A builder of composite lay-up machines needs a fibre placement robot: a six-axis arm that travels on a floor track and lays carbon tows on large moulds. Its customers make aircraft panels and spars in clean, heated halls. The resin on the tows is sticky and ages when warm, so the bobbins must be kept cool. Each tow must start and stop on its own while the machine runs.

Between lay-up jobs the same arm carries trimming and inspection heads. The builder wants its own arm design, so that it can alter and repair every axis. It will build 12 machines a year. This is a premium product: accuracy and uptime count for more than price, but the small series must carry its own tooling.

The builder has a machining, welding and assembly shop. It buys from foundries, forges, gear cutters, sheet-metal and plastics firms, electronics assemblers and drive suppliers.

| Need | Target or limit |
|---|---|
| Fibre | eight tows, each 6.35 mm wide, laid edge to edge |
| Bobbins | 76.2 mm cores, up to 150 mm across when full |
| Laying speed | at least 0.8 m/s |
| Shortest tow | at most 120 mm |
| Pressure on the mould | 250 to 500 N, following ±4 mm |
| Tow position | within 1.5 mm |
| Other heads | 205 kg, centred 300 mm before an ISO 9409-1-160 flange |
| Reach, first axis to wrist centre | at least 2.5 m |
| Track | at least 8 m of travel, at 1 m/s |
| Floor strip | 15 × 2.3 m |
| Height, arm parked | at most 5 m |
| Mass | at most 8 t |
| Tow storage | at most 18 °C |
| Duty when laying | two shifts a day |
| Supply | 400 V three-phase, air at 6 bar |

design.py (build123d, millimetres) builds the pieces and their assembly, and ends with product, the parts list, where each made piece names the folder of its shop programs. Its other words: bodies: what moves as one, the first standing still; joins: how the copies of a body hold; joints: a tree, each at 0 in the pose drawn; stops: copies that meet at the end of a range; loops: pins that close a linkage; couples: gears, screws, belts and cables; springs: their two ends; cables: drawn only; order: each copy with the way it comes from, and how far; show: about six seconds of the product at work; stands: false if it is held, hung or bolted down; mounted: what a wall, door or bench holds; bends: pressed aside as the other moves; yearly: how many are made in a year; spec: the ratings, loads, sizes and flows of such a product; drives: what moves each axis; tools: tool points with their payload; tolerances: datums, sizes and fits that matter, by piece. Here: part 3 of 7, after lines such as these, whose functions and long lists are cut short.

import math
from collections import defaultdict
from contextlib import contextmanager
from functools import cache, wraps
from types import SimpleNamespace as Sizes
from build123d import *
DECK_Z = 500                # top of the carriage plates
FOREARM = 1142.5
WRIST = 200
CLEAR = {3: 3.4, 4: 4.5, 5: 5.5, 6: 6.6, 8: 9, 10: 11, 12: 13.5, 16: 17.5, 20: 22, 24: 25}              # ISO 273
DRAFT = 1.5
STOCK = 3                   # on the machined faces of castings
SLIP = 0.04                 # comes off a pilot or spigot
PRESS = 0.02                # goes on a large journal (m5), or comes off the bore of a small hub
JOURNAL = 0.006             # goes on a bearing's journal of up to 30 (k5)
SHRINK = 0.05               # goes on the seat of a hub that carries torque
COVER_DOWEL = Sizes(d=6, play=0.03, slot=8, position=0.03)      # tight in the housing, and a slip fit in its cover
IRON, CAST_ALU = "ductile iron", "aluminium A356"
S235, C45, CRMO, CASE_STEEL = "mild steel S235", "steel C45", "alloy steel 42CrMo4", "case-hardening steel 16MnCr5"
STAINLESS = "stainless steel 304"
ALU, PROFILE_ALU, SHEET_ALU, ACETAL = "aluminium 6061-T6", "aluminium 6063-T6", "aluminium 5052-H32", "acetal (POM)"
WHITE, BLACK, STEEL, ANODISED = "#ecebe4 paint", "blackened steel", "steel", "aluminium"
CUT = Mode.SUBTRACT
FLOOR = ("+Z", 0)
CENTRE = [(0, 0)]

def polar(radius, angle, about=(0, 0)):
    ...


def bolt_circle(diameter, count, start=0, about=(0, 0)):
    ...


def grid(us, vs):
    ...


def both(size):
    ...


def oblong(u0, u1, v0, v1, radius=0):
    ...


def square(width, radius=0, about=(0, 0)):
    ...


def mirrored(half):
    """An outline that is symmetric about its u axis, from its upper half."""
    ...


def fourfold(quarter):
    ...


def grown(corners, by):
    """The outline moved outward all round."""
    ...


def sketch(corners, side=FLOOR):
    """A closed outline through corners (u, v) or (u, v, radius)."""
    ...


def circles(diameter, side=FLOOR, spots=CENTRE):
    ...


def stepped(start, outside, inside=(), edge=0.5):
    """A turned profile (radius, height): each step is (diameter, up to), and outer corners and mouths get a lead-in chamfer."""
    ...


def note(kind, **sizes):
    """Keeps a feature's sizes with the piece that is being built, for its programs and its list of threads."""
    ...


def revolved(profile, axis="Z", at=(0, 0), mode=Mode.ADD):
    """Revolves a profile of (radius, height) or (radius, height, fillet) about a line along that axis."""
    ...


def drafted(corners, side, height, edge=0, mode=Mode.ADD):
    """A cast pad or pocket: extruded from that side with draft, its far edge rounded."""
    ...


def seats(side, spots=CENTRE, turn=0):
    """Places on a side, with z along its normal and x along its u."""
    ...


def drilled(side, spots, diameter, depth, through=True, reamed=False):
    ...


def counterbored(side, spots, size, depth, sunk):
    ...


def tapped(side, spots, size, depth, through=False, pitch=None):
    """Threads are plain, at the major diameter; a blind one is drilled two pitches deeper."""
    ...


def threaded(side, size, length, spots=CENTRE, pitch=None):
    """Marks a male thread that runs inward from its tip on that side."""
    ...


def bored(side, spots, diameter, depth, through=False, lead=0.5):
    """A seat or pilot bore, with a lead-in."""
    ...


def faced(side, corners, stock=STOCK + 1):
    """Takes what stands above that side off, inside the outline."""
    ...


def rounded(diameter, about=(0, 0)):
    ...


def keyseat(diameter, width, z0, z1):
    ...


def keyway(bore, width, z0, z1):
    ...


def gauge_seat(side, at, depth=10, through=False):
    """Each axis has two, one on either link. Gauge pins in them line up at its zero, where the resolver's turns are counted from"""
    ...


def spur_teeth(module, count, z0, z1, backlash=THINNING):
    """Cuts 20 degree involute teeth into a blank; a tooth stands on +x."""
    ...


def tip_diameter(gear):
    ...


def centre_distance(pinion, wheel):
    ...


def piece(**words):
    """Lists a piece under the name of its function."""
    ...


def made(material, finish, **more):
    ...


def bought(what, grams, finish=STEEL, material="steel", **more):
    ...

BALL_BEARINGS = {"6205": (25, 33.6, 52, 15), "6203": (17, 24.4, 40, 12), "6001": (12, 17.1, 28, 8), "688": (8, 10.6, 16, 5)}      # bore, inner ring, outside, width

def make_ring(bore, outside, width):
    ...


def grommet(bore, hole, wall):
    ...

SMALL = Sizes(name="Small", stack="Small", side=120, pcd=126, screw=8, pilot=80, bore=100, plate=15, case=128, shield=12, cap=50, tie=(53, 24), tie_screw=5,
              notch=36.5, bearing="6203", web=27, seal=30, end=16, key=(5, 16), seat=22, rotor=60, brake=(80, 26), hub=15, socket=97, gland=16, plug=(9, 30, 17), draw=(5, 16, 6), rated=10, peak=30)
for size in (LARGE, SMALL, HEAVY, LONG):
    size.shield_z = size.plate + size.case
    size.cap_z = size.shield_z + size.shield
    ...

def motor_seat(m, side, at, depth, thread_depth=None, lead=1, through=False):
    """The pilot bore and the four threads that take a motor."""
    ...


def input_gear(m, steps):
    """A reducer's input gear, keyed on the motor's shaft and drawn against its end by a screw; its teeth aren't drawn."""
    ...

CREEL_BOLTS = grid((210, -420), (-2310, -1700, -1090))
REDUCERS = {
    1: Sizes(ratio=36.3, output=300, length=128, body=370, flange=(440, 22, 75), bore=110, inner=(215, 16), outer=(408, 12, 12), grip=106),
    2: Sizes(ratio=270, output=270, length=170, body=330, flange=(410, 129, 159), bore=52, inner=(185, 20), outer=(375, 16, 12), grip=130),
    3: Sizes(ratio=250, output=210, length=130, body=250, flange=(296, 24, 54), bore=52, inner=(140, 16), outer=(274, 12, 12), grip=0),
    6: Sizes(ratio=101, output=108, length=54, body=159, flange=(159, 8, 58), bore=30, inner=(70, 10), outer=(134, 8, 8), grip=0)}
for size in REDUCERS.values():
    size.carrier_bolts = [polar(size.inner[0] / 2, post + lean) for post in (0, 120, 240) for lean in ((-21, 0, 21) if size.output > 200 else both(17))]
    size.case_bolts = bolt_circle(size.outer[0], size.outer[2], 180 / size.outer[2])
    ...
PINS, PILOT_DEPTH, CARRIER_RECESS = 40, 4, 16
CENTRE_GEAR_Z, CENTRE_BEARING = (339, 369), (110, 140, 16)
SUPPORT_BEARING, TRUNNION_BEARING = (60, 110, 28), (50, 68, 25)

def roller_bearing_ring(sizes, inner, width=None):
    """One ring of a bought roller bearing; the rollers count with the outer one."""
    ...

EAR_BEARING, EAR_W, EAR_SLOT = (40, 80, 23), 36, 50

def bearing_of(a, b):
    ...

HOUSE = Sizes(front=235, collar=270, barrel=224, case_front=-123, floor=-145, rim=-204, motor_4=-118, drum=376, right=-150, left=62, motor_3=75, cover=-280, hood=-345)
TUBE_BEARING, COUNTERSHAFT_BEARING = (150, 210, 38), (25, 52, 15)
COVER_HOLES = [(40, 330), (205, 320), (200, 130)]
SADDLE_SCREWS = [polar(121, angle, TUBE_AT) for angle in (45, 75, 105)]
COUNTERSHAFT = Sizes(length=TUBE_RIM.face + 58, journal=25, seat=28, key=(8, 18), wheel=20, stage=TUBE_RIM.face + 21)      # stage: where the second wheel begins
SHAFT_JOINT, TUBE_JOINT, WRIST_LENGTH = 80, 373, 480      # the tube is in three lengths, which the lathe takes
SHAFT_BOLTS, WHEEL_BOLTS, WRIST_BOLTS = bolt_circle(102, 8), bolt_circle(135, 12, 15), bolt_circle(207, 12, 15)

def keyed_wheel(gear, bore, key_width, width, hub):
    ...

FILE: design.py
@made(C45, WHITE)
def make_front_shaft():
    z0, z1 = SHAFT_JOINT, TUBE_JOINT
    with BuildPart() as part:
        revolved([(40, z0 + 4), (65, z0 + 4), (65, z0 + 1), (65.5, z0 + 0.5), (72, z0 + 0.5), (73, z0 + 1.5), (73, 176), (75 + PRESS / 2, 178), (75 + PRESS / 2, 218), (89, 218), (90, 219), (90, 250),
                  (101, 250), (103, 252), (103, 270), (89, z1 - 0.5), (65 - SLIP / 2, z1 - 0.5), (65 - SLIP / 2, z1 + 3.5), (64.5, z1 + 4), (41, z1 + 4), (40, z1 + 3)])
        tapped(("-Z", z0 + 4), SHAFT_BOLTS, 10, 20)
        tapped(("+Z", z1 + 4), SHAFT_BOLTS, 10, 20)
        gauge_seat(("-Y", -103), (0, 261))
    return part.part


@made(S235, STEEL)
def make_arm_cable_tube():
    with BuildPart() as part:
        revolved(stepped(HOUSE.cover - 2, [(70, -180), (70.09, -150)], [(62, -150)], edge=1))
    return part.part


@cache
def forearm_tube_skin():
    z0, z1 = TUBE_JOINT - STOCK, FOREARM - WRIST_LENGTH
    with BuildPart() as part:
        revolved([(0, z0), (89, z0), (89, z1 - 22 - STOCK, 4), (117.5, z1 - 22 - STOCK + 1), (117.5, z1 + 4 + STOCK), (0, z1 + 4 + STOCK)])
        for side in (("+X", 82), ("-X", -82)):      # a flat panel on either flank
            drafted(oblong(*both(28), TUBE_JOINT + 12, z1 - 85, 26), side, 8.5)
    return part.part


@cache
def forearm_tube_room():
    with BuildPart() as part:
        revolved([(0, TUBE_JOINT - 30), (40, TUBE_JOINT - 30), (40, TUBE_JOINT + 28), (80, TUBE_JOINT + 28, 12), (80, 700), (0, 700)])
    return part.part


@made(IRON, WHITE)
def make_forearm_tube():
    end = FOREARM - WRIST_LENGTH
    with BuildPart() as part:
        add(forearm_tube_skin())
        add(forearm_tube_room(), mode=CUT)
        revolved([(0, TUBE_JOINT - 5), (95, TUBE_JOINT - 5), (95, TUBE_JOINT), (65.5, TUBE_JOINT), (65, TUBE_JOINT + 0.5), (65, TUBE_JOINT + 4), (0, TUBE_JOINT + 4)], mode=CUT)
        revolved([(0, end + 4), (FORK.bore / 2 - 0.5, end + 4), ((FORK.bore - SLIP) / 2, end + 3.5), ((FORK.bore - SLIP) / 2, end), (125, end), (125, end + 9), (0, end + 9)], mode=CUT)
        revolved(oblong(93, 125, end - 28, end - 22), mode=CUT)
        drilled(("+Z", end), WRIST_BOLTS, CLEAR[12], 22)
        drilled(("-Z", TUBE_JOINT + 4), SHAFT_BOLTS, CLEAR[10], 24)
    return part.part


# ---------------------------------------------------------------- Wrist
FORK = Sizes(flange=235, bore=174, seat=-380, gap=83, floor=108, rims={"+Y": 170, "-Y": 145}, cover=40, bearing=91, axle=117)
FORK_ROWS = [(-452, 108, 108, 104), (-415, 106, 100, 72), (-370, 122, 101, 54), (-320, 138, 105, 40), (-250, 141, 113, 30), (-135, 141, 120, 26)]      # x, half width, half height, corner
FORK_CHEEK = mirrored([(117, 117, 117), (-150, 117, 900), (-335, 96, 60)])
FORK_SLOT = mirrored([(160, 170), (-283, 170), (-185, 98), (-142, 60, 20)])
FORK_SCREWS = [(x, hand * z) for x, z in ((92, 50), (0, 105), (-130, 105), (-270, 91)) for hand in both(1)] + [(-323, 0)]
FORK_DOWELS = grid((-45, -90), both(105))
FORK_CLAMP_HOLES, FORK_PLUGS = [(-75, 66), (-75, -66), (68, 0)], [(52, 0), (-52, 0)]
WRIST_BEARING = (80, 110, 20)
# Case-hardened. At 1300 and at 2600 N m the last stage has 1180 and 1670 MPa on its flanks, and 370 and 740 at its roots; the first 1070 and 1520, and 280 and 560.
WRIST_PINION, IDLER_WHEEL, IDLER_PINION, WRIST_WHEEL, BEVEL_RATIO = (2.5, 17), (2.5, 55), (3, 20), (3, 60), 15
WRIST_GEARS = Sizes(last=(113, 153), first=(157, 187), bearing=189, seat=44, key=(12, 25), screw_y=124, recess=78, bevel_key=(8, 63), bevel_key_y=-28)
IDLER_X = -centre_distance(IDLER_PINION, WRIST_WHEEL)
BEVEL_X = IDLER_X - centre_distance(WRIST_PINION, IDLER_WHEEL)
BEVEL_BOLTS, BEVEL_FLANGE, FORK_CABLE_HOLE = bolt_circle(152, 4, 20), 15, (-73, 0)
TILT = Sizes(half=80, high=74, rear=-110, motor=97, front=115, pocket=128, bolts=bolt_circle(56, 6, 30), dowels=bolt_circle(60, 6), gauge=(-75, 0), lid=grid(both(71), both(20)))
FLANGE = Sizes(d=200, pilot=100, taps=bolt_circle(160, 12)[1:], bolts=bolt_circle(160, 6, 30), dowel=(80, 0), back=173)      # ISO 9409-1-160-11-M12


def fork_section(x, half_w, half_h, corner):
    lean = half_w * math.tan(math.radians(DRAFT))
    return sketch([(half_w, lean - half_h, corner), (half_w, half_h - lean, corner), (0, half_h), (-half_w, half_h - lean, corner), (-half_w, lean - half_h, corner), (0, -half_h)], ("+X", x))


@cache
def wrist_fork_skin():
    with BuildPart() as part:
        loft([fork_section(*row) for row in FORK_ROWS])
        revolved([(0, -WRIST_LENGTH - STOCK), (FORK.flange / 2, -WRIST_LENGTH - STOCK), (FORK.flange / 2, -445, 5), (90, -432), (0, -432)], "X")
        for name, rim in FORK.rims.items():
            drafted(FORK_CHEEK, (name, 0), rim + STOCK)
    return part.part


@cache
def wrist_fork_room():
    with BuildPart() as part:
        revolved([(0, -520), (FORK.bore / 2 - STOCK, -520), (FORK.bore / 2 - STOCK, FORK.seat - STOCK), (58, FORK.seat - STOCK), (58, -340), (0, -340)], "X")
        extrude(sketch(mirrored([(-153, 50, 10), (-215, 100, 30), (-360, 84, 20)]), ("+Y", 0)), 88, both=True)
        for name, y in (("-Y", FORK.rims["+Y"] + 5), ("+Y", -FORK.rims["-Y"] - 30)):
            drafted(grown(FORK_CHEEK, -19), (name, y), abs(y) - FORK.floor - STOCK, 4)
        extrude(sketch(FORK_SLOT, ("+Y", 0)), FORK.gap, both=True)
    return part.part


@made(IRON, WHITE)
def make_wrist_fork():
    rear = ("-X", -WRIST_LENGTH)
    with BuildPart() as part:
        add(wrist_fork_skin())
        add(wrist_fork_room(), mode=CUT)
        faced(rear, rounded(FORK.flange + 8))
        bored(rear, CENTRE, FORK.bore, WRIST_LENGTH + FORK.seat, lead=1)
        tapped(rear, WRIST_BOLTS, 12, 22)
        tapped(("-X", FORK.seat), BEVEL_BOLTS, 8, 24, through=True)
        drilled(("-X", FORK.seat), [FORK_CABLE_HOLE], 20, 20)
        for name, hand in (("+Y", 1), ("-Y", -1)):
            floor = (name, hand * FORK.floor)
            faced((name, hand * FORK.rims[name]), grown(FORK_CHEEK, 2))
            faced(floor, grown(FORK_CHEEK, -21.5), 10)
            bored(floor, CENTRE, WRIST_BEARING[1], FORK.floor - FORK.bearing)
            bored((name, hand * FORK.bearing), CENTRE, 100, FORK.bearing - FORK.gap, through=True)
            bored(floor, [(BEVEL_X, 0)], 40, 21, through=True, lead=1)
            tapped((name, hand * FORK.rims[name]), FORK_SCREWS, 6, 16)
        drilled(("+Y", FORK.rims["+Y"]), FORK_DOWELS, COVER_DOWEL.d, 13, through=False, reamed=True)
        gauge_seat(("-Y", -FORK.floor), TILT.gauge, FORK.floor - FORK.gap, through=True)
        bored(("+Y", FORK.floor), [(IDLER_X, 0)], 52, 15)
        bored(("+Y", FORK.floor - 15), [(IDLER_X, 0)], 44, 1.5, lead=0)
        for side in (("+Y", FORK.floor), ("-Y", -FORK.floor)):
            tapped(side, FORK_CLAMP_HOLES, 10, FORK.floor - FORK.gap, through=True)
        tapped(("+X", -142), FORK_PLUGS, 10, 11, through=True)
    return part.part


@cache
def wrist_cover_skin():
    with BuildPart() as part:
        drafted(grown(FORK_CHEEK, -3.8), ("+Z", -STOCK), 22 + STOCK, 9)
        loft([sketch(grown(FORK_CHEEK, -19), ("+Z", 21)), sketch(mirrored([(50, 70, 70), (-150, 74, 400), (-270, 66, 30)]), ("+Z", FORK.cover))], ruled=True)
        drafted(mirrored([(40, 78, 76), (-150, 78, 100), (-285, 55, 30)]), ("+Z", -STOCK), 21 + STOCK, 5, CUT)
    return part.part


@made(CAST_ALU, WHITE)
def make_wrist_cover():
    shafts = grid((IDLER_X, BEVEL_X), [0])
    with BuildPart() as part:
        add(wrist_cover_skin())
        faced(("-Z", 0), grown(FORK_CHEEK, 2))
        bored(("-Z", 21), shafts, 52, 13)
        bored(("-Z", 34), shafts, 44, 1.5, lead=0)
        counterbored(("+Z", 24), FORK_SCREWS, 6, 24, 11)
        drilled(("-Z", 0), FORK_DOWELS, COVER_DOWEL.d + COVER_DOWEL.play, 10, through=False, reamed=True)
    return part.part


BEVEL_GEARBOX = "right-angle gearbox 15:1, 280 N m, planetary and spiral bevel stages, hollow output 25"


@bought(BEVEL_GEARBOX, 7200, BLACK)
def make_bevel_gearbox():
    back = FORK.seat - BEVEL_FLANGE
    with BuildPart() as part:
        revolved(stepped(back, [(FORK.bore - SLIP, FORK.seat), (108, -300), (78, BEVEL_X - 30)]), "X")
        extrude(sketch(square(80, 10, (BEVEL_X, 0)), ("+Y", 0)), 39, both=True)
        revolved(stepped(back, [(SMALL.pilot, back + 6), (36, BEVEL_X - 20)], edge=0), "X", mode=CUT)
        revolved(stepped(-39, [(42.1, 15), (72, 32), (42.1, 39)], edge=0), "Y", (BEVEL_X, 0), CUT)
        extrude(sketch(oblong(-90, -62, -11, 11, 5), ("+X", back)), BEVEL_FLANGE, mode=CUT)
        drilled(("-X", back), BEVEL_BOLTS, CLEAR[8], BEVEL_FLANGE)
        tapped(("-X", back), SMALL.bolts, SMALL.screw, BEVEL_FLANGE, through=True)
    return part.part


@bought(BEVEL_GEARBOX, 800)
def make_crown_wheel():
    with BuildPart() as part:
        revolved(stepped(-38, [(42, 15.1), (70, 31.9), (42, 40)], [(COUNTERSHAFT.journal, 40)], edge=0))
        keyway(COUNTERSHAFT.journal, 8, -38, 40)
    return part.part


@bought(BEVEL_GEARBOX, 700)
def make_bevel_pinion():
    return input_gear(SMALL, [FORK.seat - BEVEL_FLANGE - BEVEL_X + 22.5, (28, -20)])

@made(CASE_STEEL, STEEL)
def make_wrist_pinion_shaft():
    g, (journal, _, width) = WRIST_GEARS, COUNTERSHAFT_BEARING
    with BuildPart() as part:
        revolved(stepped(g.bevel_key_y - 4, [(journal + PRESS, 40), (30, g.first[0] - 2), (tip_diameter(WRIST_PINION), g.first[1]), (32, g.bearing), (journal + JOURNAL, g.bearing + width)]))
        keyseat(journal, g.bevel_key[0], g.bevel_key_y, g.bevel_key_y + g.bevel_key[1])
        spur_teeth(*WRIST_PINION, g.first[0] - 2, g.first[1])
    return part.part


@made(CASE_STEEL, STEEL)
def make_wrist_third_shaft():
    g, (journal, _, width) = WRIST_GEARS, COUNTERSHAFT_BEARING
    teeth = g.last[0] - 2, g.last[1] + 2
    with BuildPart() as part:
        revolved(stepped(FORK.floor - width, [(journal + JOURNAL, FORK.floor), (32, teeth[0]), (tip_diameter(IDLER_PINION), teeth[1]), (50, g.first[0]), (g.seat + SHRINK, g.first[1]),
                                              (32, g.bearing), (journal + JOURNAL, g.bearing + width)]))
        keyseat(g.seat, g.key[0], g.first[0] + 3, g.first[0] + 3 + g.key[1])
        spur_teeth(*IDLER_PINION, *teeth)
    return part.part


@made(CASE_STEEL, STEEL)
def make_wrist_second_wheel():
    g = WRIST_GEARS
    return keyed_wheel(IDLER_WHEEL, g.seat, g.key[0], g.first[1] - g.first[0], 0)


@made(CASE_STEEL, STEEL)
def make_wrist_wheel():
    """Its six dowels carry the peak torque into the tilt housing, at 185 MPa of shear; their holes are reamed through both pieces, screwed together."""
    hub, floor, (y0, y1) = TILT.half - PILOT_DEPTH, WRIST_GEARS.screw_y, WRIST_GEARS.last
    with BuildPart() as part:
        revolved(stepped(hub, [(WRIST_BEARING[0] + PRESS, FORK.bearing + WRIST_BEARING[2]), (89, y0), (tip_diameter(WRIST_WHEEL), y1)], edge=1))
        bored(("+Z", y1), CENTRE, WRIST_GEARS.recess, y1 - floor, lead=0)
        drilled(("+Z", floor), TILT.bolts, CLEAR[12], floor - hub)
        drilled(("+Z", floor), TILT.dowels, 10, floor - hub, reamed=True)
        spur_teeth(*WRIST_WHEEL, y0, y1)
    return part.part


@made(CRMO, STEEL)
def make_wrist_axle():
    hub = TILT.half - PILOT_DEPTH
    with BuildPart() as part:
        revolved(stepped(hub, [(WRIST_BEARING[0] + PRESS, FORK.bearing + WRIST_BEARING[2]), (89, FORK.axle)], [(32, FORK.axle)], edge=1))
        drilled(("+Z", FORK.axle), TILT.bolts, CLEAR[12], FORK.axle - hub)
    return part.part


@made("rubber NBR", "black rubber")
def make_wrist_damper():
    with BuildPart() as part:
        extrude(sketch(oblong(-14, 14, -35, 35, 4)), 6)
    return part.part


@cache
def tilt_housing_skin():
    with BuildPart() as part:
        extrude(fork_section(TILT.rear - STOCK, TILT.half - 2, TILT.high, 44), TILT.front - TILT.rear + 2 * STOCK)
        revolved([(0, -TILT.half - STOCK), (47, -TILT.half - STOCK), (50, 0), (47, TILT.half + STOCK), (0, TILT.half + STOCK)], "Y")
    return part.part


@cache
def tilt_housing_room():
    with BuildPart() as part:
        extrude(sketch(square(TILT.pocket, 41), ("-X", TILT.motor - STOCK)), 240)
        revolved(oblong(0, SMALL.pilot / 2 - STOCK, 80, 150), "X")
    return part.part


@made(IRON, WHITE)
def make_tilt_housing():
    front = ("+X", TILT.front)
    with BuildPart() as part:
        add(tilt_housing_skin())
        add(tilt_housing_room(), mode=CUT)
        faced(("-X", TILT.rear), square(170))
        faced(("-X", TILT.motor), square(TILT.pocket - 1, 40.5))
        tapped(("-X", TILT.rear), TILT.lid, 4, 10)
        faced(front, square(170))
        motor_seat(SMALL, front, (0, 0), TILT.front - TILT.motor, TILT.front - TILT.motor, through=True)      # the reducer's face closes these
        tapped(front, REDUCERS[6].case_bolts, 8, 13)
        for name, hand in (("+Y", 1), ("-Y", -1)):
            faced((name, hand * TILT.half), rounded(100))
            bored((name, hand * TILT.half), CENTRE, WRIST_BEARING[0] + SLIP, PILOT_DEPTH)
            tapped((name, hand * (TILT.half - PILOT_DEPTH)), TILT.bolts, 12, 14, through=True)
        drilled(("-Y", PILOT_DEPTH - TILT.half), CENTRE, 25, 12)
        drilled(("+Y", TILT.half - PILOT_DEPTH), TILT.dowels, 10, 14, reamed=True)
        gauge_seat(("-Y", 2 - TILT.half), TILT.gauge)
        gauge_seat(("+Z", TILT.high), (TILT.front - 10, 0))
    return part.part


@made(SHEET_ALU, WHITE)
def make_tilt_lid():
    with BuildPart() as part:
        extrude(sketch(oblong(*both(TILT.half - 2), *both(TILT.high - 2), 44)), 2)
        drilled(("+Z", 2), TILT.lid, CLEAR[4], 2)
    return part.part


@made(CRMO, STEEL)
def make_tool_flange():
    """z = 0 is the tool face."""
    back = FLANGE.back - WRIST
    with BuildPart() as part:
        revolved(stepped(back - PILOT_DEPTH, [(140, -18), (FLANGE.d, 0)], [(REDUCERS[6].output + SLIP, back), (20, -8), (FLANGE.pilot, 0)], edge=1))
        counterbored(("+Z", -8), REDUCERS[6].carrier_bolts, 10, -8 - back, 10.5)
        tapped(FLOOR, FLANGE.taps, 12, 18, through=True)
        drilled(FLOOR, [FLANGE.dowel], 12, 12, through=False, reamed=True)
        gauge_seat(("+Y", FLANGE.d / 2), (0, -9))
    return part.part


@bought("thin-section ball bearing 61822, 110x140x16", 330)
def make_centre_bearing_outer():
    return roller_bearing_ring(CENTRE_BEARING, inner=False)


@bought("thin-section ball bearing 61822, 110x140x16", 170)
def make_centre_bearing_inner():
    return roller_bearing_ring(CENTRE_BEARING, inner=True)


@bought("spherical roller bearing 22212, 60x110x28", 750)
def make_support_bearing_outer():
    return roller_bearing_ring(SUPPORT_BEARING, inner=False)


@bought("spherical roller bearing 22212, 60x110x28", 400)
def make_support_bearing_inner():
    return roller_bearing_ring(SUPPORT_BEARING, inner=True)


@bought("needle roller bearing NKI 50/25, 50x68x25", 185)
def make_trunnion_bearing_outer():
    return roller_bearing_ring(TRUNNION_BEARING, inner=False)


@bought("needle roller bearing NKI 50/25, 50x68x25", 85)
def make_trunnion_bearing_inner():
    return roller_bearing_ring(TRUNNION_BEARING, inner=True)


@bought("sealed spherical roller bearing 40x80x23, wide inner ring", 350)
def make_ear_bearing_outer():
    return roller_bearing_ring(EAR_BEARING, inner=False)


@bought("sealed spherical roller bearing 40x80x23, wide inner ring", 300)
def make_ear_bearing_inner():
    return roller_bearing_ring(EAR_BEARING, inner=True, width=EAR_SLOT - 0.2)


@bought("cylindrical roller bearing NJ 205, 25x52x15", 95)
def make_countershaft_bearing_outer():
    return roller_bearing_ring(COUNTERSHAFT_BEARING, inner=False)


@bought("cylindrical roller bearing NJ 205, 25x52x15", 45)
def make_countershaft_bearing_inner():
    return roller_bearing_ring(COUNTERSHAFT_BEARING, inner=True)


@bought("rubber grommet for a cable of 10, hole 40", 20, "black rubber", "rubber")
def make_wrist_grommet():
    return grommet(10, 40, 12)


@bought("taper roller bearing 32930, 150x210x38", 2500)
def make_tube_bearing_outer():
    return roller_bearing_ring(TUBE_BEARING, inner=False)


@bought("taper roller bearing 32930, 150x210x38", 1350)
def make_tube_bearing_inner():
    return roller_bearing_ring(TUBE_BEARING, inner=True)


@bought("taper roller bearing 32916, 80x110x20", 350)
def make_wrist_bearing_outer():
    return roller_bearing_ring(WRIST_BEARING, inner=False)


@bought("taper roller bearing 32916, 80x110x20", 200)
def make_wrist_bearing_inner():
    return roller_bearing_ring(WRIST_BEARING, inner=True)


# ---------------------------------------------------------------- Slotted aluminium profiles, slot 8; they lie along z from 0
SLOT = Sizes(mouth=8.2, lip=4.5, wide=20, depth=12, core=6.8, sunk=14)


def slot_corners(face, at):
    half = [(face, SLOT.mouth / 2), (face - SLOT.lip, SLOT.mouth / 2), (face - SLOT.lip, SLOT.wide / 2), (face - SLOT.lip - 2, SLOT.wide / 2), (face - SLOT.depth, 4.5)]
    return [(u, at - v) for u, v in half] + [(u, at + v) for u, v in half[::-1]]


PROFILE_40 = Sizes(w=40, outline=fourfold(slot_corners(20, 0) + [(20, 20, 4)]), cores=CENTRE, cells=[])
PROFILE_80 = Sizes(w=80, outline=fourfold(slot_corners(40, -20) + slot_corners(40, 20) + [(40, 40, 4)]), cores=fourfold([(20, 20)]),
                   cells=[fourfold([(12, -12), (24, -7), (36, -7), (36, 7), (24, 7)])])
DOOR_PROFILE = Sizes(w=44, outline=mirrored([(10, SLOT.mouth / 2), (22, SLOT.mouth / 2), (22, 15, 2), (-22, 15, 2)]), cores=CENTRE, cells=[oblong(-8, 6, 7, 12.5), oblong(-8, 6, -12.5, -7)])


def profile(section, length, crossings=(), ends=False):
    """crossings: (side, spots) of the sunk M8 screws that pass through it. ends: its cores are tapped for such screws."""
    note("sawn", section=section, length=length)
    extrude(sketch(section.outline) - [*circles(SLOT.core, spots=section.cores), *map(sketch, section.cells)], length)
    for name, spots in crossings:
        counterbored((name, section.w / (-2 if name[0] == "-" else 2)), spots, 8, section.w, SLOT.sunk)
    for end in [("-Z", 0)] * (ends is True) + [("+Z", length)] * bool(ends):
        tapped(end, section.cores, 8, 26)


def strut(section, length, crossings=(), ends=False):
    with BuildPart() as part:
        profile(section, length, crossings, ends)
    return part.part


def slot_nut(size):
    """z = 0 is the profile's face, and x runs along the slot."""
    with BuildPart() as part:
        extrude(sketch([(-3.9, -1.5), (-3.9, -SLOT.lip), (-7, -SLOT.lip), (-7, -9), (7, -9), (7, -SLOT.lip), (3.9, -SLOT.lip), (3.9, -1.5)], ("+X", 0)), 11, both=True)
        tapped(("+Z", -1.5), CENTRE, size, 7.5, through=True)
    return part.part


@bought("slot nut M6 for slot 8", 10, "zinc steel")
def make_slot_nut():
    return slot_nut(6)


# ---------------------------------------------------------------- Sleeve guide on the elbow
GUIDE = Sizes(ys=(-20, 240), low=450, high=770, posts=(-200, 130), rollers=(-258, 210), top=(-296, 264), plate=10, roller=55)
GUIDE_GAP = GUIDE.high - GUIDE.low - 40
GUIDE_TIES = (GUIDE.posts[0] + 25, GUIDE.posts[1] - 25)
GUIDE_FEET = grid(GUIDE.ys, [GUIDE.low])
SLEEVE_Z, CONDUIT_EYES = 483, [(-110, 330), (172, 316)]


def guide_rail(x0, x1, side, ends):
    with BuildPart() as part:
        profile(PROFILE_40, x1 - x0, [(side, [(0, x - x0) for x in GUIDE.posts + GUIDE.rollers])], ends)
        if not ends:
            drilled(("+X", 20), [(0, x - x0) for x in GUIDE_TIES], CLEAR[8], 40)
    return part.part


@made(PROFILE_ALU, ANODISED)
def make_guide_bottom_rail():
    return guide_rail(HOUSE.cover, HOUSE.front, "-Y", True)


@made(PROFILE_ALU, ANODISED)
def make_guide_top_rail():
    return guide_rail(*GUIDE.top, "+Y", False)


@made(PROFILE_ALU, ANODISED)
def make_guide_post():
    return strut(PROFILE_40, GUIDE_GAP, ends=True)


@made(PROFILE_ALU, ANODISED)
def make_guide_tie():
    return strut(PROFILE_40, GUIDE.ys[1] - GUIDE.ys[0] - 40, ends=True)


def saddle(foot, holes, eyes=()):
    left, right = GUIDE.ys[0] - 20, GUIDE.ys[1] + 20
    with BuildPart() as part:
        extrude(sketch([(right, GUIDE.low - 25, 10), (right, GUIDE.low + 20, 5), (right - 40, GUIDE.low + 20, 5), (right - 80, SLEEVE_Z - 92, 50), (left + 80, SLEEVE_Z - 92, 50),
                        (left + 40, GUIDE.low + 20, 5), (left, GUIDE.low + 20, 5), (left, GUIDE.low - 35, 10), *foot]), GUIDE.plate)
        drilled(("+Z", GUIDE.plate), GUIDE_FEET, CLEAR[8], GUIDE.plate)
        drilled(("+Z", GUIDE.plate), holes, CLEAR[10], GUIDE.plate)
        for eye in eyes:
            drilled(("+Z", GUIDE.plate), [eye], 72, GUIDE.plate)
    return part.part


@made(ALU, ANODISED)
def make_rear_saddle():
    return saddle([(15, 316, 10), (100, 316, 20), (228, 296, 10)], COVER_HOLES[:2])


@made(ALU, ANODISED)
def make_front_saddle():
    return saddle([(-162, 370, 40), (-162, 278, 50), (-70, 278, 20), (-30, 302, 30), (40, 302, 60), (82, 264, 10), (224, 264, 50)], SADDLE_SCREWS, CONDUIT_EYES)


@made(ACETAL, "white plastic")
def make_guide_roller():
    with BuildPart() as part:
        revolved(stepped(0.5, [(GUIDE.roller, GUIDE_GAP - 0.5)], [(20, GUIDE_GAP - 0.5)], edge=2))
    return part.part


def axle(steps, thread, edge=0.5):
    """A fixed axle, with a screw in each end."""
    with BuildPart() as part:
        revolved(stepped(0, steps, edge=edge))
        for end in (("-Z", 0), ("+Z", steps[-1][1])):
            tapped(end, CENTRE, thread, 2.5 * thread + 1)
    return part.part


@made(STAINLESS, STEEL)
def make_guide_axle():
    return axle([(19.85, GUIDE_GAP)], 8, edge=0)


# ---------------------------------------------------------------- Placement head
TOW, TOWS = 6.35, 4          # four tows a bank, two banks
LANES = [TOW * (2 * k - TOWS + 0.5) for k in range(TOWS)]
STACK = (LANES[0] - TOW, LANES[-1] + TOW)
INNER_W, SIDE_T = -2 * STACK[0], 10
OUTER_Y = STACK[0] - SIDE_T
BACK = Sizes(t=25, d=370, ear=(240, 80), ear_d=224, ring=16, boxes=grid(both(45), (118, 155)))
COLLAR = Sizes(bore=156, d=178, flange=212, h=60, bolts=bolt_circle(196, 4, 45))
SLIDE = Sizes(length=80, stroke=5, yoke=15, rods=grid(both(64), [0]), bolts=grid(both(42), both(28)), taps=grid(both(16), both(24)))
BULKHEAD = Sizes(x=BACK.t + SLIDE.length + SLIDE.stroke + 1 + SLIDE.yoke, t=25, half=90, screws=(-70, 0, 70))
NIP_X, TYRE_D, CORE_D, TYRE_W, VEE = 720, 60, 36, 56, 8
AT_BANK = Pos(NIP_X, 0, 0) * Rot(0, VEE, 0)      # x runs along the tows, and z = 0 is the floor of their channels
CHANNEL = Sizes(w=6.6, h=1, under=-11, cover=2)
CUTTER_U, FEED_U, CLAMP_U, INLET_U, CASSETTE_U = -53, -220, -266, -312, -375
GUIDE_BLOCK, CLAMP_BLOCK = (-205, -20), (-292, -235)
GUIDE_SCREWS, CLAMP_SCREWS = grid((-185, -110), [-5.5]), grid((-280, -250), [-5.5])
COVER_SCREWS = grid((-195, -95), (LANES[0] + TOW, LANES[2] + TOW))
JACK = Sizes(half=16, foot=28.5, top=62, lift=3.5, stroke=4, ties=grid(both(11), [56]))
BLADE_LIFT = 3.2      # the rest of the stroke goes into the anvil
STROKES = {"cutter": JACK.stroke, "pinch": JACK.lift, "clamp": JACK.lift}
FIBRE_U, HEAD_EARTH = -70, (-130, 105)
COLD_PORT, COOLER_SPOT = (590, 0), (55, 20)      # the cold air enters between the two guide blocks
JACK_US = (CUTTER_U - 4, FEED_U, CLAMP_U)
CASSETTE_TIES, CASSETTE_W = grid(both(12), [-12]), -12
CASSETTE = Sizes(slot=(-2.1, 2.6), shoulder=16, screw=(-14, TOW), blade=0.5, tube_wall=0.9)
FEED_D, INLET_D, BLADE_BEVEL = 24, 24, 25
FEED_AT, FEED_MOTOR_AT, INLET_AT = (FEED_U, -FEED_D / 2), (-144.5, 45), (INLET_U, -INLET_D / 2)
FEED_MOTOR = Sizes(side=42, length=56, pilot=22, shaft=8, screw=3, bolts=grid(both(15.5), both(15.5)))
SMALL_PULLEY, LARGE_PULLEY, PULLEY_W, BELT_W, BELT_T = 18.25, 37.4, 12, 9.5, 2      # T5, 12 and 24 teeth
RIB = Sizes(x=550, t=10, screws=(-81, 112))
LAMP_ARM_SCREWS, LAMP_SCREWS = [(420, -126), (505, -112)], [(700, -48), (714, -36)]
MODULE_SCREWS = {"Pressure regulator": [(176, -32), (232, 70)], "Input module": [(264, -32), (311, 70)], "Valve terminal": [(338, -82), (393, 82)],
                 "Tow sensor": [(598, 30), (640, 68)], "Head camera": [(578, 120), (598, 120)]}
TUBE_WINDOW = oblong(185, 300, -22, 58, 15)


def in_head(spots, lower=False):
    """Spots (u, w) of a bank, as (x, z) on the side plates."""
    return [(p.X, -p.Z if lower else p.Z) for p in ((AT_BANK * Pos(u, 0, w)).position for u, w in spots)]


@made(ALU, "#2a2c2e aluminium")
def make_head_back_plate():
    top, (y, z) = ("+Z", BACK.t), BACK.ear
    with BuildPart() as part:
        extrude(circles(BACK.d) + circles(BACK.ear_d, spots=[BACK.ear]), BACK.t)
        fillet([e for e in part.edges().filter_by(Axis.Z) if abs(math.dist(tuple(e.center())[:2], BACK.ear) + math.hypot(e.center().X, e.center().Y) - (BACK.d + BACK.ear_d) / 2) < 0.1], 30)
        bored(top, [BACK.ear], COLLAR.bore, BACK.t, through=True, lead=1)
        bored(("-Z", 0), CENTRE, FLANGE.pilot, BACK.ring / 2)
        drilled(top, [FLANGE.dowel], 12, BACK.t, reamed=True)
        counterbored(top, FLANGE.bolts, 12, BACK.t, 13)
        tapped(top, SLIDE.bolts, 8, 13)
        tapped(top, [HEAD_EARTH], 6, 12)
        drilled(top, [(y + u, z + v) for u, v in COLLAR.bolts] + [(u, hand * v) for u, v in BACK.boxes for hand in both(1)], CLEAR[6], BACK.t)
    return part.part


@piece(bought="ISO2338 12x24")
def make_flange_dowel():
    with BuildPart() as part:
        revolved(stepped(0, [(12, 24)], edge=1.2))
    return part.part


@made(C45, BLACK)
def make_centring_ring():
    with BuildPart() as part:
        revolved(stepped(0.1, [(FLANGE.pilot - SLIP, BACK.ring)], [(88, BACK.ring)], edge=1))
    return part.part


@made(ALU, ANODISED)
def make_sleeve_collar():
    with BuildPart() as part:
        revolved(stepped(0, [(COLLAR.flange, 12), (COLLAR.d, COLLAR.h)], [(COLLAR.bore, COLLAR.h)], edge=1.5))
        tapped(("-Z", 0), COLLAR.bolts, 6, 12, through=True)
    return part.part


GUIDED_CYLINDER = "guided air cylinder 50x10 with ball guides, 1180 N at 6 bar"


@bought(GUIDED_CYLINDER, 3400, "#4a4d50 aluminium", "aluminium")
def make_compliance_cylinder():
    top = ("+Z", SLIDE.length)
    with BuildPart() as part:
        extrude(sketch(oblong(*both(81), *both(39), 5)), SLIDE.length)
        revolved(stepped(20 - SLIDE.stroke, [(50.1, 40 + SLIDE.stroke), (20.1, SLIDE.length)], edge=0), mode=CUT)
        drilled(top, SLIDE.rods, 20.04, SLIDE.length)
        counterbored(top, SLIDE.bolts, 8, SLIDE.length, 31)
    return part.part


@bought(GUIDED_CYLINDER, 1900)
def make_compliance_yoke():
    foot = SLIDE.length + SLIDE.stroke + 1
    top = ("+Z", foot + SLIDE.yoke)
    with BuildPart() as part:
        extrude(sketch(oblong(*both(79), *both(37), 5), ("+Z", foot)), SLIDE.yoke)
        revolved(stepped(20, [(50, 40), (20, foot)], edge=0))
        extrude(circles(20, ("+Z", 8), SLIDE.rods), foot - 8)
        drilled(top, SLIDE.bolts, 15, SLIDE.yoke)
        tapped(top, SLIDE.taps, 8, SLIDE.yoke, through=True)
    return part.part


@made(ALU, ANODISED)
def make_head_bulkhead():
    with BuildPart() as part:
        extrude(sketch(oblong(*both(INNER_W / 2), *both(BULKHEAD.half))), BULKHEAD.t)
        counterbored(("+Z", BULKHEAD.t), SLIDE.taps, 8, BULKHEAD.t, 9)
        for side in (("+X", INNER_W / 2), ("-X", -INNER_W / 2)):
            tapped(side, grid(BULKHEAD.screws, [BULKHEAD.t / 2]), 8, 18)
    return part.part


def side_plate(lower, modules):
    """Each plate carries the jacks and cassettes of one bank, and the motor of the other."""
    top, x = ("+Z", SIDE_T), BULKHEAD.x
    with BuildPart() as part:
        extrude(sketch([(x, -90, 5), (255, -90, 20), (300, -140, 20), (470, -140, 60), (600, -100, 60), (690, -74, 10), (690, -6, 12), (738, 18, 12), (738, 46, 12), (690, 80, 40),
                        (640, 96, 30), (610, 140, 12), (300, 140, 20), (255, 90, 20), (x, 90, 5)]), SIDE_T)
        extrude([sketch(window) for window in (TUBE_WINDOW, oblong(425, 530, 104, 130, 10), oblong(632, 676, -32, 32, 10))], SIDE_T, mode=CUT)
        drilled(top, grid([x + BULKHEAD.t / 2], BULKHEAD.screws), CLEAR[8], SIDE_T)
        for bank in (False, True):
            drilled(top, in_head(GUIDE_SCREWS + CLAMP_SCREWS + [INLET_AT], bank), CLEAR[4], SIDE_T)
            bored(top, in_head([FEED_AT], bank), BALL_BEARINGS["6001"][2], SIDE_T, through=True)
        tapped(top, in_head([(u + du, w) for u in JACK_US for du, w in JACK.ties] + [(CASSETTE_U + du, CASSETTE_W - dv) for du, dv in CASSETTE_TIES], lower), 4, SIDE_T, through=True)
        drilled(top, in_head([(u + du, w) for u in JACK_US for du, w in JACK.ties], not lower), 8, SIDE_T)      # the other plate's jack screws pass here
        bored(top, in_head([FEED_MOTOR_AT], not lower), FEED_MOTOR.pilot, SIDE_T, through=True)
        drilled(top, in_head([(FEED_MOTOR_AT[0] + u, FEED_MOTOR_AT[1] + w) for u, w in FEED_MOTOR.bolts], not lower), CLEAR[3], SIDE_T)
        drilled(top, [(NIP_X, TYRE_D / 2)], CLEAR[6], SIDE_T)
        drilled(top, [COLD_PORT], 8, SIDE_T)
        drilled(top, grid([RIB.x + RIB.t / 2], RIB.screws), CLEAR[5], SIDE_T)
        tapped(top, LAMP_ARM_SCREWS + [(u, -v if lower else v) for name in modules for u, v in MODULE_SCREWS[name]], 4, SIDE_T, through=True)
    return part.part


@made(ALU, "#6d706b aluminium")
def make_head_right_plate():
    return side_plate(False, MODULE_SCREWS)


@made(ALU, "#6d706b aluminium")
def make_head_left_plate():
    return side_plate(True, ["Valve terminal"])


@made(ALU, ANODISED)
def make_head_rib():
    """x runs outward from the side plate; the belt passes under its arch."""
    with BuildPart() as part:
        extrude(sketch([(0, -92), (45, -92, 20), (88, -30, 60), (88, 80, 60), (50, 138, 20), (0, 138), (0, 96), (22, 96, 8), (22, -71, 8), (0, -71)]), RIB.t)
        tapped(("-X", 0), grid(RIB.screws, [RIB.t / 2]), 5, 13)
        tapped(("+Z", RIB.t), [COOLER_SPOT], 10, RIB.t, through=True)
    return part.part


def channel_block(ends, flank, screws):
    extrude(sketch(flank, ("+Y", 0)), INNER_W / 2, both=True)
    extrude([sketch(oblong(*ends, y - CHANNEL.w / 2, y + CHANNEL.w / 2)) for y in LANES], CHANNEL.h, mode=CUT)
    for side in (("+Y", INNER_W / 2), ("-Y", -INNER_W / 2)):
        tapped(side, screws, 4, 12)


@made(ALU, "#55574f aluminium")
def make_guide_block():
    (u0, u1), slope = GUIDE_BLOCK, math.tan(math.radians(VEE))
    with BuildPart() as part:
        channel_block(GUIDE_BLOCK, [(u0, CHANNEL.under), (CHANNEL.under / slope - 1, CHANNEL.under), (u1, (u1 + 1) * slope), (u1, CHANNEL.h), (u0, CHANNEL.h)], GUIDE_SCREWS)
        extrude(sketch(oblong(CUTTER_U - 3.5, CUTTER_U + 3.5, *both(INNER_W / 2)), ("+Z", -3)), 3 + CHANNEL.h, mode=CUT)
        tapped(("+Z", CHANNEL.h), COVER_SCREWS, 3, CHANNEL.h - CHANNEL.under, through=True)
    return part.part


@made(ALU, "#55574f aluminium")
def make_clamp_block():
    with BuildPart() as part:
        channel_block(CLAMP_BLOCK, oblong(*CLAMP_BLOCK, CHANNEL.under, CHANNEL.h), CLAMP_SCREWS)
    return part.part


@made(STAINLESS, STEEL)
def make_channel_cover():
    with BuildPart() as part:
        extrude(sketch(oblong(GUIDE_BLOCK[0], GUIDE_BLOCK[1] - 8, *both(INNER_W / 2 - 0.2), 2)), CHANNEL.cover)
        extrude([sketch(oblong(CUTTER_U - 3, CUTTER_U + 1, y - 4.3, y + 4.3)) for y in LANES], CHANNEL.cover, mode=CUT)
        drilled(("+Z", CHANNEL.cover), COVER_SCREWS, CLEAR[3], CHANNEL.cover)
        drilled(("+Z", CHANNEL.cover), grid([FIBRE_U], LANES), 2.2, CHANNEL.cover)
    return part.part


@made("rubber NBR", "black rubber")
def make_cutter_anvil():
    with BuildPart() as part:
        extrude(sketch(oblong(-3.4, 3.4, *both(28))), 3)
    return part.part


FLAT_CYLINDER = "flat air cylinder, oval piston 16, stroke 4, spring return"


@bought(FLAT_CYLINDER, 38, ANODISED, "aluminium")
def make_jack():
    with BuildPart() as part:
        extrude(sketch(oblong(*both(JACK.half), JACK.foot, JACK.top, 2), ("+Y", 0)), TOW, both=True)
        extrude(sketch(oblong(-13.05, 13.05, -4.05, 4.05, 4.05), ("+Z", 40)), 10, mode=CUT)
        drilled(("-Z", JACK.foot), CENTRE, 6.05, 12)
        drilled(("+Y", TOW), JACK.ties, CLEAR[4], 2 * TOW)
        extrude(circles(7, ("+Z", JACK.top)), 6)      # push-in fitting
    return part.part


@bought(FLAT_CYLINDER, 9)
def make_jack_rod():
    with BuildPart() as part:
        revolved(stepped(22, [(4, 28), (6, 44)], edge=0))
        extrude(sketch(oblong(-13, 13, -4, 4, 4), ("+Z", 44)), 6)
        threaded(("-Z", 22), 4, 6)
    return part.part


@made("tool steel O1", STEEL)
def make_cutter_blade():
    """The edge lies at x = 0, on its flat back."""
    length, bevel = 28 - BLADE_LIFT, math.tan(math.radians(BLADE_BEVEL))
    with BuildPart() as part:
        extrude(sketch([(0, 0), (length, 0), (length, 8), (8 / bevel, 8), (12, 12 * bevel), (12, 2), (2 / bevel, 2)], ("+Y", 0)), 4, both=True)
        tapped(("+X", length), [(0, 4)], 4, 8)
    return part.part


@made(STAINLESS, STEEL)
def make_clamp_foot():
    with BuildPart() as part:
        revolved(stepped(JACK.lift, [(6, 12), (10, 28)], edge=0.3))
        tapped(("+Z", 28), CENTRE, 4, 8)
    return part.part


@made(ALU, ANODISED)
def make_pinch_fork():
    with BuildPart() as part:
        extrude(sketch(oblong(-8, 8, -6, 6), ("+Z", 5)), 23)
        extrude(sketch(oblong(-8, 8, -2.7, 2.7), ("+Z", 5)), 15, mode=CUT)
        drilled(("+Y", 6), [(0, 8 + JACK.lift)], 8, 12, reamed=True)
        tapped(("+Z", 28), CENTRE, 4, 8, through=True)
    return part.part


@piece(bought="ISO2338 8x12")
def make_pinch_pin():
    with BuildPart() as part:
        revolved(stepped(0, [(8, 12)]))
    return part.part


@made(ALU, ANODISED)
def make_tube_cassette():
    """Takes the end of a 10 x 4 tow tube with its blade, and lies on its side. Only the tow passes its shoulder, and the tip of a set screw enters a hole in the blade."""
    with BuildPart() as part:
        extrude(sketch(oblong(-20, 20, -18, 8)), 2 * TOW)
        extrude(sketch(oblong(-25, CASSETTE.shoulder, *CASSETTE.slot, 1.6), ("+Z", TOW - 5.1)), 2 * TOW, mode=CUT)
        extrude(sketch(oblong(0, 25, *both(1.8)), ("+Z", TOW - 4)), 2 * TOW, mode=CUT)
        tapped(("+Y", 8), [CASSETTE.screw], 3, 8 - CASSETTE.slot[1], through=True)
        drilled(("+Z", 2 * TOW), CASSETTE_TIES, CLEAR[4], 2 * TOW)
    return part.part


@made(STAINLESS, STEEL)
def make_feed_roller():
    with BuildPart() as part:
        revolved(stepped(OUTER_Y, [(12 + JOURNAL, STACK[0] - 1), (15, STACK[0] + 1), (FEED_D, -STACK[0] - 1), (15, 1 - STACK[0]), (12 + JOURNAL, 5 + PULLEY_W - OUTER_Y)]))
    return part.part


@made(ACETAL, "white plastic")
def make_inlet_pulley():
    with BuildPart() as part:
        revolved(stepped(-6.25, [(INLET_D + 4, -3.5), (INLET_D, 3.5), (INLET_D + 4, 6.25)], [(8, 6.25)], edge=0))
    return part.part


@made(STAINLESS, STEEL)
def make_inlet_axle():
    return axle([(7.9, STACK[1] - STACK[0]), (12, INNER_W)], 4)


@made(STAINLESS, STEEL)
def make_roller_axle():
    return axle([(BALL_BEARINGS["6001"][0] + JOURNAL, INNER_W)], 6)


@made(ALU, ANODISED)
def make_roller_core():
    """Each of its bearings bears twice the cylinder's whole force at rest."""
    _, _, outside, width = BALL_BEARINGS["6001"]
    with BuildPart() as part:
        revolved(stepped(0, [(CORE_D, TYRE_W)], [(outside, width), (24, TYRE_W - width), (outside, TYRE_W)], edge=0.3))
    return part.part


@made("silicone", "#a9745a rubber")
def make_roller_tyre():
    return make_ring(CORE_D + SLIP, TYRE_D, TYRE_W)


BRUSHLESS = "brushless servo motor 42 mm, 48 V 100 W 0.25 N m, with encoder"


def brushless_stator(m):
    with BuildPart() as part:
        extrude(sketch(square(m.side, 5), ("-Z", 0)), m.length)
        extrude(circles(m.pilot - SLIP), 2)
        revolved(stepped(-45.1, [(24.2, -9.9), (m.shaft + 0.1, 2)], edge=0), mode=CUT)
        tapped(FLOOR, m.bolts, m.screw, 8)
    return part.part


def brushless_rotor(m):
    with BuildPart() as part:
        revolved(stepped(-45, [(24, -10), (m.shaft, SIDE_T + 5 + PULLEY_W)], edge=0))
    return part.part


@bought(BRUSHLESS, 380, "#1c1d1f paint")
def make_feed_motor():
    return brushless_stator(FEED_MOTOR)


@bought(BRUSHLESS, 120)
def make_feed_motor_rotor():
    return brushless_rotor(FEED_MOTOR)


def timing_pulley(diameter, bore):
    with BuildPart() as part:
        revolved(stepped(0, [(diameter + 5, 1), (diameter, PULLEY_W - 1), (diameter + 5, PULLEY_W)], [(bore - PRESS, PULLEY_W)], edge=0))
    return part.part


@bought("timing pulley T5, 12 teeth, bore 8", 8, ANODISED, "aluminium")
def make_small_pulley():
    return timing_pulley(SMALL_PULLEY, FEED_MOTOR.shaft)


@bought("timing pulley T5, 24 teeth, bore 12", 32, ANODISED, "aluminium")
def make_large_pulley():
    return timing_pulley(LARGE_PULLEY, 12)


def belt_loop(wheels, out):
    """wheels: (centre, radius) counter-clockwise; one that lies outside the loop has a negative radius."""
    wheels, runs, edges = [(at, radius + out) for at, radius in wheels], [], []
    for (a, ra), (b, rb) in zip(wheels, wheels[1:] + wheels[:1]):
        runs.append(bearing_of(a, b) - math.degrees(math.acos((ra - rb) / math.dist(a, b))))
    for k, (at, radius) in enumerate(wheels):
        wrap = (runs[k] - runs[k - 1]) % math.copysign(360, radius)
        following = wheels[(k + 1) % len(wheels)]
        edges += [Edge.make_three_point_arc(*[polar(radius, runs[k - 1] + share * wrap, at) for share in (0, 0.5, 1)]),
                  Edge.make_line(polar(radius, runs[k], at), polar(following[1], runs[k], following[0]))]
    return Wire(edges)


def belt(wheels, width=BELT_W):
    with BuildPart() as part:
        extrude(Face(belt_loop(wheels, BELT_T), [belt_loop(wheels, 0)]), width, dir=(0, 0, 1))
    return part.part


@bought("timing belt T5, 10 wide, 280 long", 7, "black rubber", "rubber")
def make_feed_belt():
    return belt([(FEED_AT, LARGE_PULLEY / 2), (FEED_MOTOR_AT, SMALL_PULLEY / 2)])


def module(name, corners, height):
    """A bought unit that lies on a side plate."""
    extrude(sketch(corners), height)
    counterbored(("+Z", height), MODULE_SCREWS[name], 4, height, height - 7)


@bought("twin proportional pressure regulator 24 V 8 W, two independent outlets of 0 to 6 bar, with display", 950, "#8f9496 paint", "aluminium")
def make_pressure_regulator():
    """One outlet presses the roller on; the other feeds the cylinder's rod side, to carry the head's weight or draw it back."""
    with BuildPart() as part:
        module("Pressure regulator", oblong(166, 242, -42, 80, 5), 80)
        extrude(sketch(oblong(184, 224, -18, 56, 3), ("-Z", 80)), 2, mode=CUT)
    return part.part


@bought("fieldbus input and output module 24 V 3 W", 420, "#5b5873 plastic", "PBT")
def make_input_module():
    with BuildPart() as part:
        module("Input module", oblong(255, 320, -42, 80, 5), 70)
        extrude(circles(14, ("+Z", 70), grid((274, 301), (-10, 19, 48))), 10)
    return part.part


@bought("valve terminal, 12 x 3/2 fast valves 24 V 2 W", 1500, "#c9cbc8 paint", "aluminium")
def make_valve_terminal():
    with BuildPart() as part:
        module("Valve terminal", oblong(328, 403, -94, 94, 4), 80)
        extrude([sketch(oblong(328, 403, z - 0.5, z + 0.5), ("-Z", 80)) for z in range(-72, 73, 12)], 2, mode=CUT)
    return part.part


@bought("fibre-optic tow sensor, 8 channels, 24 V 2 W", 140, "#8c2530 plastic", "PBT")
def make_tow_sensor():
    with BuildPart() as part:
        module("Tow sensor", [(590, 22, 4), (606, 22, 3), (606, 38), (660, 38, 4), (660, 80, 4), (590, 80, 4)], 18)
    return part.part


@bought("inspection camera 24 V 3 W", 160, "#1c1d1f paint", "aluminium")
def make_head_camera():
    with BuildPart() as part:
        module("Head camera", oblong(569, 607, 111, 186, 5), 34)
        extrude(circles(26, ("+X", 607), [(166, 17)]), 14)
    return part.part


def head_box(length, top):
    extrude(sketch(oblong(-62, 62, 100, top, 8)), length)
    tapped(("-Z", 0), BACK.boxes, 6, 14)


@bought("terminal box with gland for conduit 70, 48 V 20 A, 230 V 6 A and air", 2300, "#26292b paint", "aluminium")
def make_head_terminal_box():
    with BuildPart() as part:
        head_box(170, 168)
        revolved(stepped(168, [(86, 182), (78, 200)], edge=0), "Y", (0, 122))
    return part.part


@bought("servo drive for two motors, 48 V 2 x 8 A, in a sealed case", 2800, "#26292b paint", "aluminium")
def make_feed_drive():
    with BuildPart() as part:
        head_box(215, 192)
    return part.part


@bought("vortex air cooler 120 W, cold outlet M10", 620, "brass", "brass")
def make_vortex_cooler():
    with BuildPart() as part:
        revolved(stepped(-RIB.t, [(10, 0), (58, 55), (30, 78)], edge=2))
        threaded(("-Z", -RIB.t), 10, RIB.t)
        drilled(("-Z", -RIB.t), CENTRE, 6, 30, through=False)
    return part.part


@made(SHEET_ALU, "#1c1d1f paint")
def make_lamp_arm():
    with BuildPart() as part:
        extrude(sketch([(408, -142, 6), (530, -134, 80), (706, -66, 20), (732, -36, 8), (716, -20, 8), (690, -38, 8), (688, -58, 6), (600, -88, 60), (500, -102, 40), (408, -112, 6)]), 4)
        drilled(("+Z", 4), LAMP_ARM_SCREWS + LAMP_SCREWS, CLEAR[4], 4)
    return part.part


@bought("infrared lamp 230 V 1200 W with reflector, thermostat and thermal fuse", 420, "#1c1d1f paint", "aluminium")
def make_infrared_lamp():
    with BuildPart() as part:
        extrude(sketch([(692, -60, 4), (708, -60, 4), (731, -35), (716, -20), (692, -24, 4)], ("+Y", 0)), -OUTER_Y, both=True)
        extrude(circles(16, ("+Y", 0), [(726, -25)]), TYRE_W / 2, both=True, mode=CUT)
        for side in (("+Y", -OUTER_Y), ("-Y", OUTER_Y)):
            tapped(side, LAMP_SCREWS, 4, 9)
    return part.part


# ---------------------------------------------------------------- Creel cabinet; sizes run to the middles of its profiles
CAB = Sizes(xs=(-420, 210), ys=(-2380, -1020), top=3050, rails=(520, 2545, 3030), side_rails=(545, 2520, 3005), inner_x=-300, mullions=(-1950, -1485))
CAB_W, CAB_D, CAB_Y = CAB.ys[1] - CAB.ys[0] - 40, CAB.xs[1] - CAB.xs[0] - 40, sum(CAB.ys) / 2
RAIL_Y, RAIL_X, CAB_FRONT = CAB.ys[0] + 20, CAB.xs[0] + 20, CAB.xs[1] + 20
RAIL_BOLTS = [(0, y - RAIL_Y) for _, y in CREEL_BOLTS[:3]]
PANEL_T, PANEL_IN = 8, 11.8
DOOR = Sizes(w=697, z=505, h=2027, x=CAB_FRONT + 15.5, hinges=(215, 1013.5, 1812), handle=(955, 1072), opens=110)
DOOR_RUNNER = Sizes(h=18, t=12, screw=(-15, 6))
HINGE = Sizes(pin=9, half=25, leaf=8, screws=(-20, DOOR.x - CAB_FRONT))
BLANK = Sizes(corners=oblong(-235, 235, -238, 238, 2), at=(CAB.ys[0] + 215, 2773), screws=grid(both(215), both(160)), hatch=(-10, -48), t=3)
AT_REAR, REAR_SCREWS = seats(("-X", CAB.xs[0] - 20), [(CAB_Y, sum(CAB.rails[:2]) / 2)])[0], grid(both(CAB_W / 2 + 20), range(-900, 901, 600))
ROOF_COLLAR_AT, ROOF_RETURN_AT = (-15, 535), (0, 40)
COOLER = Sizes(w=620, h=420, depth=280, bolts=grid(both(280), both(180)), windows=both(130))      # upright on the outside of the rear wall
AT_UPPER_REAR = seats(("+X", CAB.xs[0] - PANEL_T / 2), [(CAB_Y, sum(CAB.rails[1:]) / 2)])[0]
TOWER = Sizes(xs=(CAB.xs[0] + 20, CAB.xs[1] - 20), ys=(CAB.ys[0] + 20, -1340), h=890, ties=(550, 820), arm=(-90, 750))
BOOM, BOOM_BOLT_YS = (-2040, 860), (-1980, -1440)
PAIR = [(-20, -20), (20, 20)]
WINDER = Sizes(d=170, w=90, hanger=125, boom_y=-290, arm_xs=(20, 730), post_z=2880)
ENCLOSURE = Sizes(x=(-370, 110), z=(2330, 3060), depth=250, lugs=grid((-384, 124), CAB.side_rails[1:]))
PORTS, LATCH_LEAD_Y = [(160, -160), (60, -160), (-130, -160), (140, 185)], -1840
READER_AT, READER_SCREWS = (70, -720), grid([0], both(35))


def pair_at(z):
    return [(u, z + v) for u, v in PAIR]


def cabinet_post(flank, *more):
    return strut(PROFILE_40, CAB.top - DECK_Z, [(flank, [(0, z - DECK_Z) for z in CAB.rails]), ("+X", [(0, z - DECK_Z) for z in CAB.side_rails]), *more])


@made(PROFILE_ALU, ANODISED)
def make_left_post():
    return cabinet_post("-Y")


@made(PROFILE_ALU, ANODISED)
def make_right_post():
    return cabinet_post("+Y")


@made(PROFILE_ALU, ANODISED)
def make_winder_post():
    return cabinet_post("+Y", ("-Y", [(0, WINDER.post_z - DECK_Z)]))


@made(PROFILE_ALU, ANODISED)
def make_bolted_rail():
    return strut(PROFILE_40, CAB_W, [("-Y", RAIL_BOLTS)], ends=True)

@made(PROFILE_ALU, ANODISED)
def make_front_rail():
    with BuildPart() as part:
        profile(PROFILE_40, CAB_W, [("-Y", [(0, y - RAIL_Y) for y in CAB.mullions])], ends=True)
        drilled(("+X", 20), [(0, LATCH_LEAD_Y - RAIL_Y)], 8, 40)
    return part.part


@made(PROFILE_ALU, ANODISED)
def make_rear_rail():
    return strut(PROFILE_40, CAB_W, ends=True)


@made(PROFILE_ALU, ANODISED)
def make_side_rail():
    return strut(PROFILE_40, CAB_D, [("-X", [(0, CAB.inner_x - RAIL_X)])], ends=True)


@made(PROFILE_ALU, ANODISED)
def make_top_side_rail():
    return strut(PROFILE_40, CAB_D, ends=True)


@made(PROFILE_ALU, ANODISED)
def make_mullion():
    return strut(PROFILE_40, CAB.rails[2] - CAB.rails[1] - 40, ends=True)


def panel(width, height, holes=(), windows=()):
    with BuildPart() as part:
        extrude(sketch(oblong(*both(width / 2), *both(height / 2), 2)), PANEL_T)
        for window in windows:
            extrude(sketch(window), PANEL_T, mode=CUT)
        for spots, diameter in holes:
            drilled(("+Z", PANEL_T), spots, diameter, PANEL_T)
    return part.part


def slotted(a, b):
    """The width of a panel that stands in the slots of two profiles."""
    return b - a - 40 + 2 * PANEL_IN


PANEL_GREY = "#b9bcb8 plastic"


@made("ABS", PANEL_GREY)
def make_floor_panel():
    return panel(slotted(*CAB.xs), CAB_W - 0.4)


@made(SHEET_ALU, ANODISED)
def make_roof_plate():
    return panel(slotted(*CAB.xs), CAB_W - 0.4, [(around(ROOF_COLLAR_AT, COLLAR.bolts), CLEAR[6]), ([ROOF_COLLAR_AT], COLLAR.bore), ([ROOF_RETURN_AT], 80)])


@made("ABS", PANEL_GREY)
def make_rear_panel():
    """Screwed on from behind: it uncovers the spindles' screws and the limiter's motor."""
    return panel(CAB_W + 76, CAB.rails[1] - CAB.rails[0], [(REAR_SCREWS, 8)])


@made(SHEET_ALU, ANODISED)
def make_upper_rear_panel():
    """Carries the cooling unit, which draws the cabinet's air through one window and blows it back through the other."""
    return panel(slotted(*CAB.ys), slotted(*CAB.rails[1:]), [(COOLER.bolts, CLEAR[8])], [oblong(u - 100, u + 100, *both(140), 20) for u in COOLER.windows])


@made("ABS", PANEL_GREY)
def make_left_panel():
    return panel(slotted(*CAB.xs), slotted(*CAB.side_rails[:2]), [([(READER_AT[0] + u, READER_AT[1] + v) for u, v in READER_SCREWS], CLEAR[5]), ([READER_AT], 12)])


@made("ABS", PANEL_GREY)
def make_right_panel():
    return panel(slotted(*CAB.xs), slotted(*CAB.side_rails[:2]))


@made("ABS", PANEL_GREY)
def make_upper_side_panel():
    return panel(slotted(*CAB.xs), slotted(*CAB.side_rails[1:]), [(PORTS[:3], 80), (PORTS[3:], 60)])


@bought("rubber grommet for conduit 70, hole 80", 20, "black rubber", "rubber")
def make_conduit_grommet():
    return grommet(70, 80, PANEL_T)


@bought("rubber grommet for hose 50, hole 60", 15, "black rubber", "rubber")
def make_hose_grommet():
    return grommet(50, 60, PANEL_T)


@made("acrylic", "#a7a8b2 plastic")
def make_upper_pane():
    width = slotted(*CAB.mullions)
    return panel(width, slotted(*CAB.rails[1:]), windows=[square(24, 3, (width / 2, WINDER.post_z - sum(CAB.rails[1:]) / 2))])


@made(SHEET_ALU, "#d6d2d0 paint")
def make_blank_panel():
    u, v = BLANK.hatch
    with BuildPart() as part:
        extrude(sketch(BLANK.corners), BLANK.t)
        extrude([sketch(oblong(u + du - 48, u + du + 48, v - 65, v + 65, 8)) for du in both(62)], BLANK.t, mode=CUT)
        drilled(("+Z", BLANK.t), BLANK.screws, CLEAR[6], BLANK.t)
        drilled(("+Z", BLANK.t), [BLANK.hatch], CLEAR[8], BLANK.t)
    return part.part


@made(SHEET_ALU, ANODISED)
def make_hatch():
    with BuildPart() as part:
        extrude(sketch(oblong(*both(122), *both(80), 4)), BLANK.t)
        drilled(("+Z", BLANK.t), CENTRE, CLEAR[8], BLANK.t)
    return part.part


def door_stile():
    profile(DOOR_PROFILE, DOOR.h, [("-X", grid([0], (22, DOOR.h - 22)))])


@made(PROFILE_ALU, ANODISED)
def make_hinge_stile():
    with BuildPart() as part:
        door_stile()
        tapped(("-X", -22), grid([0], DOOR.hinges), 6, 12)
    return part.part


@made(PROFILE_ALU, ANODISED)
def make_handle_stile():
    with BuildPart() as part:
        door_stile()
        drilled(("+Y", 15), grid([0], DOOR.handle), CLEAR[6], 30)
        for side in (("+Y", 15), ("-Y", -15)):
            tapped(side, [DOOR_RUNNER.screw], 4, 11)
        drilled(("+Z", DOOR.h), CENTRE, 8.1, 5, through=False)
    return part.part


@made(PROFILE_ALU, ANODISED)
def make_door_rail():
    return strut(DOOR_PROFILE, DOOR.w - 88, ends=True)


@made("acrylic", "clear")
def make_door_pane():
    return panel(DOOR.w - 88 + 2 * PANEL_IN, DOOR.h - 88 + 2 * PANEL_IN)


@bought("self-adhesive glazing gasket 12x6, EPDM, vulcanised into a frame", 380, "black rubber", "rubber")
def make_pane_gasket():
    opening = oblong(*both(DOOR.w / 2 - DOOR_PROFILE.w), *both(DOOR.h / 2 - DOOR_PROFILE.w))
    with BuildPart() as part:
        extrude(sketch(opening) - sketch(grown(opening, -12)), 6)
    return part.part


@bought("door runner 70x18x12 for slot 8", 14, "#d6d2d0 plastic", "PA6")
def make_door_runner():
    """A door that has dropped rides on it over the carriage's plate."""
    with BuildPart() as part:
        extrude(sketch(oblong(-7, 63, *both(DOOR_RUNNER.h / 2), 3)), DOOR_RUNNER.t)
        counterbored(("+Z", DOOR_RUNNER.t), CENTRE, 4, DOOR_RUNNER.t, 5)
    return part.part


def hinge_leaf(hand):
    x = HINGE.screws[hand > 0]
    extrude(sketch(oblong(hand * 9.5, hand * 30, 0, HINGE.leaf)), HINGE.half, both=True)
    for z0, z1 in [both(11.9)] if hand > 0 else [(-HINGE.half, -12), (12, HINGE.half)]:
        extrude([sketch(oblong(hand * 5, hand * 10, 1, HINGE.leaf), ("+Z", z0)), *circles(17, ("+Z", z0), [(0, HINGE.pin)])], z1 - z0)
    counterbored(("+Y", HINGE.leaf), [(x, 0)], 6, HINGE.leaf, 6)


DOOR_HINGE = "die-cast hinge 50x60 for slot 8, opens 110 degrees"


@bought(DOOR_HINGE, 95, "#1c1d1f paint", "zinc")
def make_hinge_post_leaf():
    foot = polar(HINGE.pin, DOOR.opens - 90, (0, HINGE.pin))
    with BuildPart() as part:
        hinge_leaf(-1)
        extrude(circles(8, spots=[(0, HINGE.pin)]), HINGE.half, both=True)
        extrude(sketch(oblong(-12, -9.5, 0, HINGE.leaf)), HINGE.half + 7, both=True)
        for z in (-HINGE.half - 7, HINGE.half + 0.5):
            extrude(sketch([foot, polar(16, DOOR.opens, foot), (-30, HINGE.leaf), (-30, 0), (-9.5, 0)], ("+Z", z)), 6.5)
    return part.part


@bought(DOOR_HINGE, 70, "#1c1d1f paint", "zinc")
def make_hinge_door_leaf():
    with BuildPart() as part:
        hinge_leaf(1)
        extrude(circles(8.06, spots=[(0, HINGE.pin)]), HINGE.half, both=True, mode=CUT)
    return part.part
